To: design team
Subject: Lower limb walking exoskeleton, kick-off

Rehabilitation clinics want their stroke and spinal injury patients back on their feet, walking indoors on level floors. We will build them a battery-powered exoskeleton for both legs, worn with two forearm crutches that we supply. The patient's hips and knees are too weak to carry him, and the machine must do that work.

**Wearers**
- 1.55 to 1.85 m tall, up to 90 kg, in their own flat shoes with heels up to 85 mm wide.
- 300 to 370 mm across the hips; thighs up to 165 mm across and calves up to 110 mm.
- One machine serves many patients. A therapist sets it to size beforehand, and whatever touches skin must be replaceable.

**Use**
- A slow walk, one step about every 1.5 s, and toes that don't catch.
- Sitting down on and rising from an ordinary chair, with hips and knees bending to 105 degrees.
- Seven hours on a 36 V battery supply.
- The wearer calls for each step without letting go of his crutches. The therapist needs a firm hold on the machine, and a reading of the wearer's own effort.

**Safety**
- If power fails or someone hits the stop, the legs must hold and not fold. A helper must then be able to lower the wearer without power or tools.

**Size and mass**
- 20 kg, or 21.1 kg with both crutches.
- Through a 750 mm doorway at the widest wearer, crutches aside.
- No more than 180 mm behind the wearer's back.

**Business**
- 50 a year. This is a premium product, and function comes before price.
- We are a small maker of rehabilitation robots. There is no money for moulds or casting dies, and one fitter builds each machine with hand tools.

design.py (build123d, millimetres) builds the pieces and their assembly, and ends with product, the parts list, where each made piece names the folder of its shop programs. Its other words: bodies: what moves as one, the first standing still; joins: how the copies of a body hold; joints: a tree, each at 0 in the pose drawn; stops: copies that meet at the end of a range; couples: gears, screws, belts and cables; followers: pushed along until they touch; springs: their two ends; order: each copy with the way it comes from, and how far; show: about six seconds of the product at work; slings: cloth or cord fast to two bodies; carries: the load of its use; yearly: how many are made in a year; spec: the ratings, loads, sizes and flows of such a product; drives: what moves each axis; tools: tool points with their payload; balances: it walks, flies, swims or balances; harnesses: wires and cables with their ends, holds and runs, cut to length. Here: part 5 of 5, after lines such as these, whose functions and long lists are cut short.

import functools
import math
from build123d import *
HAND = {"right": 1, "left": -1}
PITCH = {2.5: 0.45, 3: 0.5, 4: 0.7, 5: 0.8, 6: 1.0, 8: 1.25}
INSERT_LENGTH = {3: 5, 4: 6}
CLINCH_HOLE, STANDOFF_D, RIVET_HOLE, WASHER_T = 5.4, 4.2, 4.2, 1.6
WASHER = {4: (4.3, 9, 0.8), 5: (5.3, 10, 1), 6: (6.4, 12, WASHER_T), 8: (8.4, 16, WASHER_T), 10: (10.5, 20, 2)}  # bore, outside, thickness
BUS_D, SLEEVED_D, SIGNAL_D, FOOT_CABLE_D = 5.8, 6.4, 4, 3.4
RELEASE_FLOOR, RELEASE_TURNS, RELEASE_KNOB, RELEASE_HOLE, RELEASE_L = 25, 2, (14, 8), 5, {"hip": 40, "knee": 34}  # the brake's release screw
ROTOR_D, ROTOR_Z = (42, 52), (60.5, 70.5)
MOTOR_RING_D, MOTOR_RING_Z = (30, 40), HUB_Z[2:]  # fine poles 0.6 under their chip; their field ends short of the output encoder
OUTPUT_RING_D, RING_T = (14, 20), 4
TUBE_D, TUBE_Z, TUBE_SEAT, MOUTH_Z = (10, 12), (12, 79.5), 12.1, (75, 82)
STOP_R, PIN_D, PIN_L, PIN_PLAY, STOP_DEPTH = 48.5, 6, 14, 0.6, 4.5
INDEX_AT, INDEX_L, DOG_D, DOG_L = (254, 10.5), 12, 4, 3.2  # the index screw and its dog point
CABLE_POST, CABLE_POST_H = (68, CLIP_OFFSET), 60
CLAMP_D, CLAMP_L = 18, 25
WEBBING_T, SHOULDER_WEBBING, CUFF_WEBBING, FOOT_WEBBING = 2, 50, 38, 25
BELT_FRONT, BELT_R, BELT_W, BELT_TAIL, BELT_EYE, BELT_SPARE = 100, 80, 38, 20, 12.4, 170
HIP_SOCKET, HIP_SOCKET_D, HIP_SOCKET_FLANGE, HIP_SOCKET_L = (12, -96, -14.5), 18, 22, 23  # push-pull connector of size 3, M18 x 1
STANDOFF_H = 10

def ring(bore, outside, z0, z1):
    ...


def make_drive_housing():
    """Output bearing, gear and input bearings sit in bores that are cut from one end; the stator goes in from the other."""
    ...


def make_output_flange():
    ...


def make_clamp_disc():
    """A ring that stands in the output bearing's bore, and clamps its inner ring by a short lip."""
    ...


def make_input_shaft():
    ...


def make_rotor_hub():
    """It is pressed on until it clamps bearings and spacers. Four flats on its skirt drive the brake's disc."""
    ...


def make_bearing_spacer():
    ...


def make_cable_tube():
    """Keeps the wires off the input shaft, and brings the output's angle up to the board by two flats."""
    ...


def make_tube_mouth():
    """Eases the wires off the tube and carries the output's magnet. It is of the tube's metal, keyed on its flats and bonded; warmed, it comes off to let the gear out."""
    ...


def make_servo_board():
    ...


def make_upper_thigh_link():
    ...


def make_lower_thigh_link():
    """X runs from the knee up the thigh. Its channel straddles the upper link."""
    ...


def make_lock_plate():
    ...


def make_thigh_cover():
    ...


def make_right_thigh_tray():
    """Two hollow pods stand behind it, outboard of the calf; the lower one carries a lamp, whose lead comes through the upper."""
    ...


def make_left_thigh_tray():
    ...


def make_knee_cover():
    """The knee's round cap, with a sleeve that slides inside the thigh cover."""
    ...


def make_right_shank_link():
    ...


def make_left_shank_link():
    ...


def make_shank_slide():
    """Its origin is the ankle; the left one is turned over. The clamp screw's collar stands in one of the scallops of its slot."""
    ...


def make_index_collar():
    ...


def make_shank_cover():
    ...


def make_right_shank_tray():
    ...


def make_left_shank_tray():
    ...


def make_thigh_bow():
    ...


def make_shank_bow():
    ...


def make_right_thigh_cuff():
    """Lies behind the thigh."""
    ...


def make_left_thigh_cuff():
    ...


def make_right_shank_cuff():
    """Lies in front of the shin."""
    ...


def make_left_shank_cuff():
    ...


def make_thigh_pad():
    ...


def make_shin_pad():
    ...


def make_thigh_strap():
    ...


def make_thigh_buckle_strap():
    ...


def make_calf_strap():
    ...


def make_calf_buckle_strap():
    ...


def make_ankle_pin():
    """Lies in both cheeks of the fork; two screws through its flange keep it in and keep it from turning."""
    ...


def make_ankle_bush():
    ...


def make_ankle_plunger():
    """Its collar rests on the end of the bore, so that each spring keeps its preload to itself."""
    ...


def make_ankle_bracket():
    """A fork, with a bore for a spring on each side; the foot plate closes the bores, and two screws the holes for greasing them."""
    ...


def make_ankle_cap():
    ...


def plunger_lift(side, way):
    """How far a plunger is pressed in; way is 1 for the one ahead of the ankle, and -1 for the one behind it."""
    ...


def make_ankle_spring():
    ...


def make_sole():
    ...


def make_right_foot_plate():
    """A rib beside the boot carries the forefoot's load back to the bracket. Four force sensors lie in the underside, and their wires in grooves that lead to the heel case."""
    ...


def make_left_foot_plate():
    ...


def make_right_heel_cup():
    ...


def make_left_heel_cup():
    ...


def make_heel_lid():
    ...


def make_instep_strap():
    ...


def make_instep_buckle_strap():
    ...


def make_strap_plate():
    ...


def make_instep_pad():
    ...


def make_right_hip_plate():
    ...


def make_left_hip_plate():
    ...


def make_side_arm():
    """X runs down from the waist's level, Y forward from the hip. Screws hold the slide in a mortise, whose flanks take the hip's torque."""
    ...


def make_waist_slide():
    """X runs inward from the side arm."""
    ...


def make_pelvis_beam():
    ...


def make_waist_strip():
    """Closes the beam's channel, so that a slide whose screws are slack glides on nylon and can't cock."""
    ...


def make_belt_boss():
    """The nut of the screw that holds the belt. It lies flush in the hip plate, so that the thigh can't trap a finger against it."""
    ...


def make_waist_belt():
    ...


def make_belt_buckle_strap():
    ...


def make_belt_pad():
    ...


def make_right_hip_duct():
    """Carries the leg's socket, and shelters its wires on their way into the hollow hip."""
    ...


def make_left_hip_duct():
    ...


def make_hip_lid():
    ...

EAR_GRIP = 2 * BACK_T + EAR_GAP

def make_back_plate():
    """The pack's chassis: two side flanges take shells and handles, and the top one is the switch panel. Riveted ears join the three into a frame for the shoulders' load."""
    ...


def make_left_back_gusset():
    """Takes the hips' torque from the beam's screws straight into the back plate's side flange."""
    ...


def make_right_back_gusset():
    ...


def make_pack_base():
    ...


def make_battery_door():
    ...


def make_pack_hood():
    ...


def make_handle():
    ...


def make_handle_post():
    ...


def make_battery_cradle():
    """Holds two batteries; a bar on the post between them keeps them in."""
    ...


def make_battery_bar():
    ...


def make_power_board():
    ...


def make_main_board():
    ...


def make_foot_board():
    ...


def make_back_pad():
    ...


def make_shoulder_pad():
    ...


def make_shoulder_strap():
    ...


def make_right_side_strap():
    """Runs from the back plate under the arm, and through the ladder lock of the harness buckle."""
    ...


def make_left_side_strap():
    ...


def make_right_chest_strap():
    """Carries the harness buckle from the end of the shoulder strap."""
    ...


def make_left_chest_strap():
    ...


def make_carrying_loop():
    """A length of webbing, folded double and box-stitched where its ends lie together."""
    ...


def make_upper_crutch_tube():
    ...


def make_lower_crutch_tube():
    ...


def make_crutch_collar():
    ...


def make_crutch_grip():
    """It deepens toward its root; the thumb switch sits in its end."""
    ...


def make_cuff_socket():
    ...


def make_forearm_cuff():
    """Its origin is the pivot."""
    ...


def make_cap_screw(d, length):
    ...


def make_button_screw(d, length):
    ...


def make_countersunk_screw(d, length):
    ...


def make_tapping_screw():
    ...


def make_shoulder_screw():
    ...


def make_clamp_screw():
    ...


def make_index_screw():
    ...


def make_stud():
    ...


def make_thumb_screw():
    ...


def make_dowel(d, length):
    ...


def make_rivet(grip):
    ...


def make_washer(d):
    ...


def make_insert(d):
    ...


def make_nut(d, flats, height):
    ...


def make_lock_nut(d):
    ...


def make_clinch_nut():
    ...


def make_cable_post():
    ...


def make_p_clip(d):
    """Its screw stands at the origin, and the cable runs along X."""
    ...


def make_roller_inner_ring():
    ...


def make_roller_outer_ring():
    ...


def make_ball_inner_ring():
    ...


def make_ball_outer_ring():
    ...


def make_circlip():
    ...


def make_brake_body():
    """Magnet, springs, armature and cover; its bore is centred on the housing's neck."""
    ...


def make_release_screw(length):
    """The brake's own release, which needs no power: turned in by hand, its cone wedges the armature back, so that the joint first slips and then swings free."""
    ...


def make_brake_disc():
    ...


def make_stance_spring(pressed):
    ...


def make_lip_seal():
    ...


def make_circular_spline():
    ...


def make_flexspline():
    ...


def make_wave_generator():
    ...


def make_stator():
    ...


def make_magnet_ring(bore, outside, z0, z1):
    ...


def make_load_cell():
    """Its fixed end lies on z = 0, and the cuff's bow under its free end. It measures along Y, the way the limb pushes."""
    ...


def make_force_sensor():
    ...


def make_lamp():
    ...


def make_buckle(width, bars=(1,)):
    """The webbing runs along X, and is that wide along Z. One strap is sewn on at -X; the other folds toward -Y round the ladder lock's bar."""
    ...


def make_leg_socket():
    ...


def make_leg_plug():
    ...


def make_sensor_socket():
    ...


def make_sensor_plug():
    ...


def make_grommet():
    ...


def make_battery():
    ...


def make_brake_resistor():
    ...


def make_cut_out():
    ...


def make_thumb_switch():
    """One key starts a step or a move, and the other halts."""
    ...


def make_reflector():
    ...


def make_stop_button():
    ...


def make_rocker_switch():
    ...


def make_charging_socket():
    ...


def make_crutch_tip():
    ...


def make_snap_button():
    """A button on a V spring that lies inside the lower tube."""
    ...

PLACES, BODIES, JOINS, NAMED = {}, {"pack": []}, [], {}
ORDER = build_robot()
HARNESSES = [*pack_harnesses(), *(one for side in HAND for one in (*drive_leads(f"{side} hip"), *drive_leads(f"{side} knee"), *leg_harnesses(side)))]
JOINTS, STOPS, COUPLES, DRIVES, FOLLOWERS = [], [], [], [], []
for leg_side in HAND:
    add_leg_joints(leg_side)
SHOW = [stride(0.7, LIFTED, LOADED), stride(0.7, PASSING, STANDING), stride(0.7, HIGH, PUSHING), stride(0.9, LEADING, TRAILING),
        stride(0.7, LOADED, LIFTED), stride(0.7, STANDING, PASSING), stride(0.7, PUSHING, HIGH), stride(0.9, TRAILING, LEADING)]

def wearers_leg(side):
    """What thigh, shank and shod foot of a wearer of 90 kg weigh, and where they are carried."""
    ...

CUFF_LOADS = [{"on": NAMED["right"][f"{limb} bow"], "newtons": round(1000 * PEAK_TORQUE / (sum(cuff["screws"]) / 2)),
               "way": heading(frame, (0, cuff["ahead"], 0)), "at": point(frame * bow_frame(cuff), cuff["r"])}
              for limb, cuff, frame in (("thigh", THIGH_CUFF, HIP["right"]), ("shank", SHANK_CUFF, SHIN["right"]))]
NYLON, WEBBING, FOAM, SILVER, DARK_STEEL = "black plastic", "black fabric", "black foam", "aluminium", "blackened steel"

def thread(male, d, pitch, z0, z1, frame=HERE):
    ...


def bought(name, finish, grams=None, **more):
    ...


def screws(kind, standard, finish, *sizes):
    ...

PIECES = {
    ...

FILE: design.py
    "Cable post": bought(f"hexagon spacer M3 x {CABLE_POST_H}, male and female", "brass", 12, threads=[thread(True, 3, 0.5, 0, -6), thread(False, 3, 0.5, CABLE_POST_H, CABLE_POST_H - 8)]),
    "Cuff buckle": bought("side release buckle 38 with fixed bar and ladder lock", "#70747c plastic", 14, material="acetal (POM)"),
    "Belt buckle": bought("side release buckle 38 with ladder lock", NYLON, 14, material="acetal (POM)"),
    "Foot buckle": bought("side release buckle 25 with ladder lock", "#3a4248 plastic", 9, material="acetal (POM)"),
    "Harness buckle": bought("side release buckle 25 with ladder lock", NYLON, 9, material="acetal (POM)"),
    "Crutch tip": bought("crutch tip 19", "black rubber", 40, material="rubber"),
    "Snap button": bought("snap button spring clip 7 for tubes", "stainless steel", 4, material="spring steel", flexible=True),
    **screws("Cap", "ISO4762", DARK_STEEL, "M3x12", "M4x12", "M5x16", "M5x20", "M5x35", "M5x40", "M8x25"),
    **screws("Button", "ISO7380", DARK_STEEL, "M3x8", "M3x10", "M3x20", "M4x8", "M4x10", "M5x12", "M6x14"),
    **screws("Button", "ISO7380", "stainless steel", "M5x6", "M5x35", "M6x20"),
    **screws("Countersunk", "ISO10642", DARK_STEEL, "M3x12", "M3x16", "M4x12", "M5x20", "M6x20"),
    "Gear cup screw": bought("cap screw ISO 4762 M4 x 12, class 12.9", DARK_STEEL, 2, threads=[thread(True, 4, PITCH[4], 0, -12)]),
    "Index screw": bought("set screw with dog point ISO 4028 M6 x 12", DARK_STEEL, 2, threads=[thread(True, 6, 1, 0, DOG_L - INDEX_L)]),
    "Clamp screw": bought("flanged button screw ISO 7380-2, M8 x 25, class 10.9", "zinc steel", 14, threads=[thread(True, 8, PITCH[8], 0, -CLAMP_L)]),
    "Guide screw": bought("shoulder screw ISO 7379 8 x 16, M6", DARK_STEEL, 13, threads=[thread(True, 6, 1, 0, -8.5)]),
    "Thumb screw": bought("knurled thumb screw DIN 464 M4 x 8", "zinc steel", 8, threads=[thread(True, 4, 0.7, 0, -8)]),
    "Tapping screw": bought("TAPPING 2.2x6.5", DARK_STEEL),
    **{f"Washer M{d}": bought(f"ISO7089 M{d}", "stainless steel") for d in WASHER},
    "Large washer M4": bought("large washer ISO 7093, 4.3 x 12 x 1", "stainless steel", 0.8),
    "Large washer M6": bought("large washer ISO 7093, 6.4 x 18 x 1.6", "stainless steel", 3),
    **{f"Lock nut M{d}": bought(f"ISO10511 M{d}", "stainless steel") for d in (3, 5)},
    "Nut M5": bought("ISO4032 M5", "zinc steel"),
    "Clinch nut": bought("CLINCH M4", "zinc steel"),
    "Clinch stud": bought("STUD M5x12", "zinc steel"),
    "Standoff": bought(f"STANDOFF M3x{STANDOFF_H}", "zinc steel"),
    **{f"Insert M{d}": bought(f"INSERT M{d}x{length}", "brass") for d, length in INSERT_LENGTH.items()},
    "Dowel 4x12": bought("ISO2338 4x12", "steel"),
    "Stop pin 6x14": bought("hardened dowel pin ISO 8734 6x14", "steel", 3.1, material="bearing steel 100Cr6"),
    "Ear rivet 4x6": bought(f"RIVET 4x{EAR_GRIP:g}", DARK_STEEL),
    **{f"Rivet {size}": bought(f"RIVET {size}", DARK_STEEL) for size in ("4x6", "4x7", "4x8", "4x9")},
}


def copies(name, piece):
    return [place * piece for place in PLACES[name]]


if __name__ == "__main__":
    assembly = Compound(children=[
        *copies("Drive housing", make_drive_housing()),  # Drive housing
        *copies("Output flange", make_output_flange()),  # Output flange
        *copies("Upper thigh link", make_upper_thigh_link()),  # Upper thigh link
        *copies("Lower thigh link", make_lower_thigh_link()),  # Lower thigh link
        *copies("Shank slide", make_shank_slide()),  # Shank slide
        *copies("Side arm", make_side_arm()),  # Side arm
        *copies("Waist slide", make_waist_slide()),  # Waist slide
        *copies("Pelvis beam", make_pelvis_beam()),  # Pelvis beam
        *copies("Thigh bow", make_thigh_bow()),  # Thigh bow
        *copies("Shank bow", make_shank_bow()),  # Shank bow
        *copies("Right shank link", make_right_shank_link()),  # Right shank link
        *copies("Left shank link", make_left_shank_link()),  # Left shank link
        *copies("Right hip plate", make_right_hip_plate()),  # Right hip plate
        *copies("Left hip plate", make_left_hip_plate()),  # Left hip plate
        *copies("Right foot plate", make_right_foot_plate()),  # Right foot plate
        *copies("Left foot plate", make_left_foot_plate()),  # Left foot plate
        *copies("Right back gusset", make_right_back_gusset()),  # Right back gusset
        *copies("Left back gusset", make_left_back_gusset()),  # Left back gusset
        *copies("Ankle bracket", make_ankle_bracket()),  # Ankle bracket
        *copies("Cable tube", make_cable_tube()),  # Cable tube
        *copies("Handle", make_handle()),  # Handle
        *copies("Belt boss", make_belt_boss()),  # Belt boss
        *copies("Handle post", make_handle_post()),  # Handle post
        *copies("Upper crutch tube", make_upper_crutch_tube()),  # Upper crutch tube
        *copies("Lower crutch tube", make_lower_crutch_tube()),  # Lower crutch tube
        *copies("Back plate", make_back_plate()),  # Back plate
        *copies("Battery bar", make_battery_bar()),  # Battery bar
        *copies("Strap plate", make_strap_plate()),  # Strap plate
        *copies("Input shaft", make_input_shaft()),  # Input shaft
        *copies("Ankle pin", make_ankle_pin()),  # Ankle pin
        *copies("Rotor hub", make_rotor_hub()),  # Rotor hub
        *copies("Bearing spacer", make_bearing_spacer()),  # Bearing spacer
        *copies("Lock plate", make_lock_plate()),  # Lock plate
        *copies("Clamp disc", make_clamp_disc()),  # Clamp disc
        *copies("Ankle bush", make_ankle_bush()),  # Ankle bush
        *copies("Ankle spring", make_ankle_spring()),  # Ankle spring
        *copies("Ankle plunger", make_ankle_plunger()),  # Ankle plunger
        *copies("Index collar", make_index_collar()),  # Index collar
        *copies("Tube mouth", make_tube_mouth()),  # Tube mouth
        *copies("Waist strip", make_waist_strip()),  # Waist strip
        *copies("Thigh cover", make_thigh_cover()),  # Thigh cover
        *copies("Knee cover", make_knee_cover()),  # Knee cover
        *copies("Ankle cap", make_ankle_cap()),  # Ankle cap
        *copies("Pack hood", make_pack_hood()),  # Pack hood
        *copies("Battery door", make_battery_door()),  # Battery door
        *copies("Right thigh tray", make_right_thigh_tray()),  # Right thigh tray
        *copies("Left thigh tray", make_left_thigh_tray()),  # Left thigh tray
        *copies("Shank cover", make_shank_cover()),  # Shank cover
        *copies("Right shank tray", make_right_shank_tray()),  # Right shank tray
        *copies("Left shank tray", make_left_shank_tray()),  # Left shank tray
        *copies("Pack base", make_pack_base()),  # Pack base
        *copies("Battery cradle", make_battery_cradle()),  # Battery cradle
        *copies("Crutch grip", make_crutch_grip()),  # Crutch grip
        *copies("Cuff socket", make_cuff_socket()),  # Cuff socket
        *copies("Forearm cuff", make_forearm_cuff()),  # Forearm cuff
        *copies("Right thigh cuff", make_right_thigh_cuff()),  # Right thigh cuff
        *copies("Left thigh cuff", make_left_thigh_cuff()),  # Left thigh cuff
        *copies("Right shank cuff", make_right_shank_cuff()),  # Right shank cuff
        *copies("Left shank cuff", make_left_shank_cuff()),  # Left shank cuff
        *copies("Right heel cup", make_right_heel_cup()),  # Right heel cup
        *copies("Left heel cup", make_left_heel_cup()),  # Left heel cup
        *copies("Right hip duct", make_right_hip_duct()),  # Right hip duct
        *copies("Left hip duct", make_left_hip_duct()),  # Left hip duct
        *copies("Hip lid", make_hip_lid()),  # Hip lid
        *copies("Heel lid", make_heel_lid()),  # Heel lid
        *copies("Crutch collar", make_crutch_collar()),  # Crutch collar
        *copies("Sole", make_sole()),  # Sole
        *copies("Thigh pad", make_thigh_pad()),  # Thigh pad
        *copies("Shin pad", make_shin_pad()),  # Shin pad
        *copies("Instep pad", make_instep_pad()),  # Instep pad
        *copies("Belt pad", make_belt_pad()),  # Belt pad
        *copies("Back pad", make_back_pad()),  # Back pad
        *copies("Shoulder pad", make_shoulder_pad()),  # Shoulder pad
        *copies("Thigh strap", make_thigh_strap()),  # Thigh strap
        *copies("Calf strap", make_calf_strap()),  # Calf strap
        *copies("Instep strap", make_instep_strap()),  # Instep strap
        *copies("Waist belt", make_waist_belt()),  # Waist belt
        *copies("Shoulder strap", make_shoulder_strap()),  # Shoulder strap

        *copies("Thigh buckle strap", make_thigh_buckle_strap()),  # Thigh buckle strap
        *copies("Calf buckle strap", make_calf_buckle_strap()),  # Calf buckle strap
        *copies("Instep buckle strap", make_instep_buckle_strap()),  # Instep buckle strap
        *copies("Belt buckle strap", make_belt_buckle_strap()),  # Belt buckle strap
        *copies("Right chest strap", make_right_chest_strap()),  # Right chest strap
        *copies("Left chest strap", make_left_chest_strap()),  # Left chest strap
        *copies("Carrying loop", make_carrying_loop()),  # Carrying loop
        *copies("Right side strap", make_right_side_strap()),  # Right side strap
        *copies("Left side strap", make_left_side_strap()),  # Left side strap
        *copies("Servo board", make_servo_board()),  # Servo board
        *copies("Power board", make_power_board()),  # Power board
        *copies("Main board", make_main_board()),  # Main board
        *copies("Foot board", make_foot_board()),  # Foot board
        *copies("Motor stator", make_stator()),  # Motor stator
        *copies("Motor rotor", make_magnet_ring(*ROTOR_D, *ROTOR_Z)),  # Motor rotor
        *copies("Circular spline", make_circular_spline()),  # Circular spline
        *copies("Flexspline", make_flexspline()),  # Flexspline
        *copies("Wave generator", make_wave_generator()),  # Wave generator
        *copies("Output bearing inner ring", make_roller_inner_ring()),  # Output bearing inner ring
        *copies("Output bearing outer ring", make_roller_outer_ring()),  # Output bearing outer ring
        *copies("Input bearing inner ring", make_ball_inner_ring()),  # Input bearing inner ring
        *copies("Input bearing outer ring", make_ball_outer_ring()),  # Input bearing outer ring
        *copies("Circlip", make_circlip()),  # Circlip
        *copies("Brake body", make_brake_body()),  # Brake body
        *copies("Brake disc", make_brake_disc()),  # Brake disc
        *copies("Hip brake release", make_release_screw(RELEASE_L["hip"])),  # Hip brake release
        *copies("Knee brake release", make_release_screw(RELEASE_L["knee"])),  # Knee brake release
        *copies("Stance spring", make_stance_spring(0)),  # Stance spring
        *copies("Pressed stance spring", make_stance_spring(plunger_lift("right", 1))),  # Pressed stance spring
        *copies("Lip seal", make_lip_seal()),  # Lip seal
        *copies("Motor encoder ring", make_magnet_ring(*MOTOR_RING_D, *MOTOR_RING_Z)),  # Motor encoder ring
        *copies("Output encoder ring", make_magnet_ring(*OUTPUT_RING_D, TUBE_Z[1] - RING_T, TUBE_Z[1])),  # Output encoder ring
        *copies("Load cell", make_load_cell()),  # Load cell
        *copies("Force sensor", make_force_sensor()),  # Force sensor
        *copies("Lamp", make_lamp()),  # Lamp
        *copies("Battery", make_battery()),  # Battery
        *copies("Brake resistor", make_brake_resistor()),  # Brake resistor
        *copies("Thermal cut-out", make_cut_out()),  # Thermal cut-out
        *copies("Thumb switch", make_thumb_switch()),  # Thumb switch
        *copies("Reflector", make_reflector()),  # Reflector
        *copies("Stop button", make_stop_button()),  # Stop button
        *copies("Stop button nut", make_nut(16, 19, 4)),  # Stop button nut
        *copies("Power switch", make_rocker_switch()),  # Power switch
        *copies("Charging socket", make_charging_socket()),  # Charging socket
        *copies("Panel nut M8", make_nut(8, 11, 3)),  # Panel nut M8
        *copies("Leg socket", make_leg_socket()),  # Leg socket
        *copies("Leg socket nut", ring(HIP_SOCKET_D, HIP_SOCKET_FLANGE, 0, 3)),  # Leg socket nut
        *copies("Leg plug", make_leg_plug()),  # Leg plug
        *copies("Sensor socket", make_sensor_socket()),  # Sensor socket
        *copies("Sensor plug", make_sensor_plug()),  # Sensor plug
        *copies("Grommet", make_grommet()),  # Grommet
        *copies("Bus clip", make_p_clip(BUS_D)),  # Bus clip
        *copies("Leg cable clip", make_p_clip(SLEEVED_D)),  # Leg cable clip
        *copies("Signal clip", make_p_clip(SIGNAL_D)),  # Signal clip
        *copies("Cable post", make_cable_post()),  # Cable post
        *copies("Cuff buckle", make_buckle(CUFF_WEBBING, (-1, 1))),  # Cuff buckle
        *copies("Belt buckle", make_buckle(BELT_W)),  # Belt buckle
        *copies("Foot buckle", make_buckle(FOOT_WEBBING)),  # Foot buckle
        *copies("Harness buckle", make_buckle(FOOT_WEBBING)),  # Harness buckle
        *copies("Crutch tip", make_crutch_tip()),  # Crutch tip
        *copies("Snap button", make_snap_button()),  # Snap button
        *copies("Cap screw M3x12", make_cap_screw(3, 12)),  # Cap screw M3x12
        *copies("Cap screw M4x12", make_cap_screw(4, 12)),  # Cap screw M4x12
        *copies("Gear cup screw", make_cap_screw(4, 12)),  # Gear cup screw
        *copies("Cap screw M5x16", make_cap_screw(5, 16)),  # Cap screw M5x16
        *copies("Cap screw M5x20", make_cap_screw(5, 20)),  # Cap screw M5x20
        *copies("Cap screw M5x35", make_cap_screw(5, 35)),  # Cap screw M5x35
        *copies("Cap screw M5x40", make_cap_screw(5, 40)),  # Cap screw M5x40
        *copies("Cap screw M8x25", make_cap_screw(8, 25)),  # Cap screw M8x25
        *copies("Button screw M3x8", make_button_screw(3, 8)),  # Button screw M3x8
        *copies("Button screw M3x10", make_button_screw(3, 10)),  # Button screw M3x10
        *copies("Button screw M3x20", make_button_screw(3, 20)),  # Button screw M3x20
        *copies("Button screw M4x8", make_button_screw(4, 8)),  # Button screw M4x8
        *copies("Button screw M4x10", make_button_screw(4, 10)),  # Button screw M4x10
        *copies("Button screw M5x6", make_button_screw(5, 6)),  # Button screw M5x6
        *copies("Button screw M5x12", make_button_screw(5, 12)),  # Button screw M5x12
        *copies("Button screw M6x14", make_button_screw(6, 14)),  # Button screw M6x14
        *copies("Button screw M5x35", make_button_screw(5, 35)),  # Button screw M5x35
        *copies("Button screw M6x20", make_button_screw(6, 20)),  # Button screw M6x20
        *copies("Countersunk screw M3x12", make_countersunk_screw(3, 12)),  # Countersunk screw M3x12
        *copies("Countersunk screw M3x16", make_countersunk_screw(3, 16)),  # Countersunk screw M3x16
        *copies("Countersunk screw M4x12", make_countersunk_screw(4, 12)),  # Countersunk screw M4x12
        *copies("Countersunk screw M5x20", make_countersunk_screw(5, 20)),  # Countersunk screw M5x20
        *copies("Countersunk screw M6x20", make_countersunk_screw(6, 20)),  # Countersunk screw M6x20
        *copies("Index screw", make_index_screw()),  # Index screw
        *copies("Clamp screw", make_clamp_screw()),  # Clamp screw
        *copies("Guide screw", make_shoulder_screw()),  # Guide screw
        *copies("Thumb screw", make_thumb_screw()),  # Thumb screw
        *copies("Tapping screw", make_tapping_screw()),  # Tapping screw
        *copies("Washer M4", make_washer(4)),  # Washer M4
        *copies("Washer M5", make_washer(5)),  # Washer M5
        *copies("Washer M6", make_washer(6)),  # Washer M6
        *copies("Washer M8", make_washer(8)),  # Washer M8
        *copies("Washer M10", make_washer(10)),  # Washer M10
        *copies("Large washer M4", ring(4.3, 12, 0, 1)),  # Large washer M4
        *copies("Large washer M6", ring(6.4, 18, 0, WASHER_T)),  # Large washer M6
        *copies("Lock nut M3", make_lock_nut(3)),  # Lock nut M3
        *copies("Lock nut M5", make_lock_nut(5)),  # Lock nut M5
        *copies("Nut M5", make_nut(5, 8, 4.7)),  # Nut M5
        *copies("Clinch nut", make_clinch_nut()),  # Clinch nut
        *copies("Clinch stud", make_stud()),  # Clinch stud
        *copies("Standoff", ring(3, STANDOFF_D, 0, STANDOFF_H)),  # Standoff
        *copies("Insert M3", make_insert(3)),  # Insert M3
        *copies("Insert M4", make_insert(4)),  # Insert M4
        *copies("Dowel 4x12", make_dowel(4, 12)),  # Dowel 4x12
        *copies("Stop pin 6x14", make_dowel(PIN_D, PIN_L)),  # Stop pin 6x14
        *copies("Ear rivet 4x6", make_rivet(EAR_GRIP)),  # Ear rivet 4x6
        *copies("Rivet 4x6", make_rivet(6)),  # Rivet 4x6
        *copies("Rivet 4x7", make_rivet(7)),  # Rivet 4x7
        *copies("Rivet 4x8", make_rivet(8)),  # Rivet 4x8
        *copies("Rivet 4x9", make_rivet(9)),  # Rivet 4x9
    ])

product = {
    "name": "Lower limb walking exoskeleton",
    "yearly": 50,
    "pieces": PIECES,
    "bodies": BODIES,
    "joins": JOINS,
    "joints": JOINTS,
    "stops": STOPS,
    "couples": COUPLES,
    "followers": FOLLOWERS,
    "drives": DRIVES,
    "springs": [spring for side in HAND for spring in NAMED[side]["springs"]],
    "slings": [["Waist belt-1", "left pelvis", "right pelvis"]],
    "harnesses": HARNESSES,
    "order": ORDER,
    "show": SHOW,
    "balances": True,  # it walks, but it is the wearer who keeps the balance, on his crutches
    "tools": [{"on": NAMED[side][piece], "at": place, "payload_kg": kg} for side in HAND for piece, place, kg in wearers_leg(side)],
    "carries": [{"on": ["Left foot plate-1"], "newtons": 900}],  # a wearer of 90 kg on the stance foot
    "spec": {"grams": 21100, "volts": 36, "run_hours": 7, "loads": CUFF_LOADS},
}
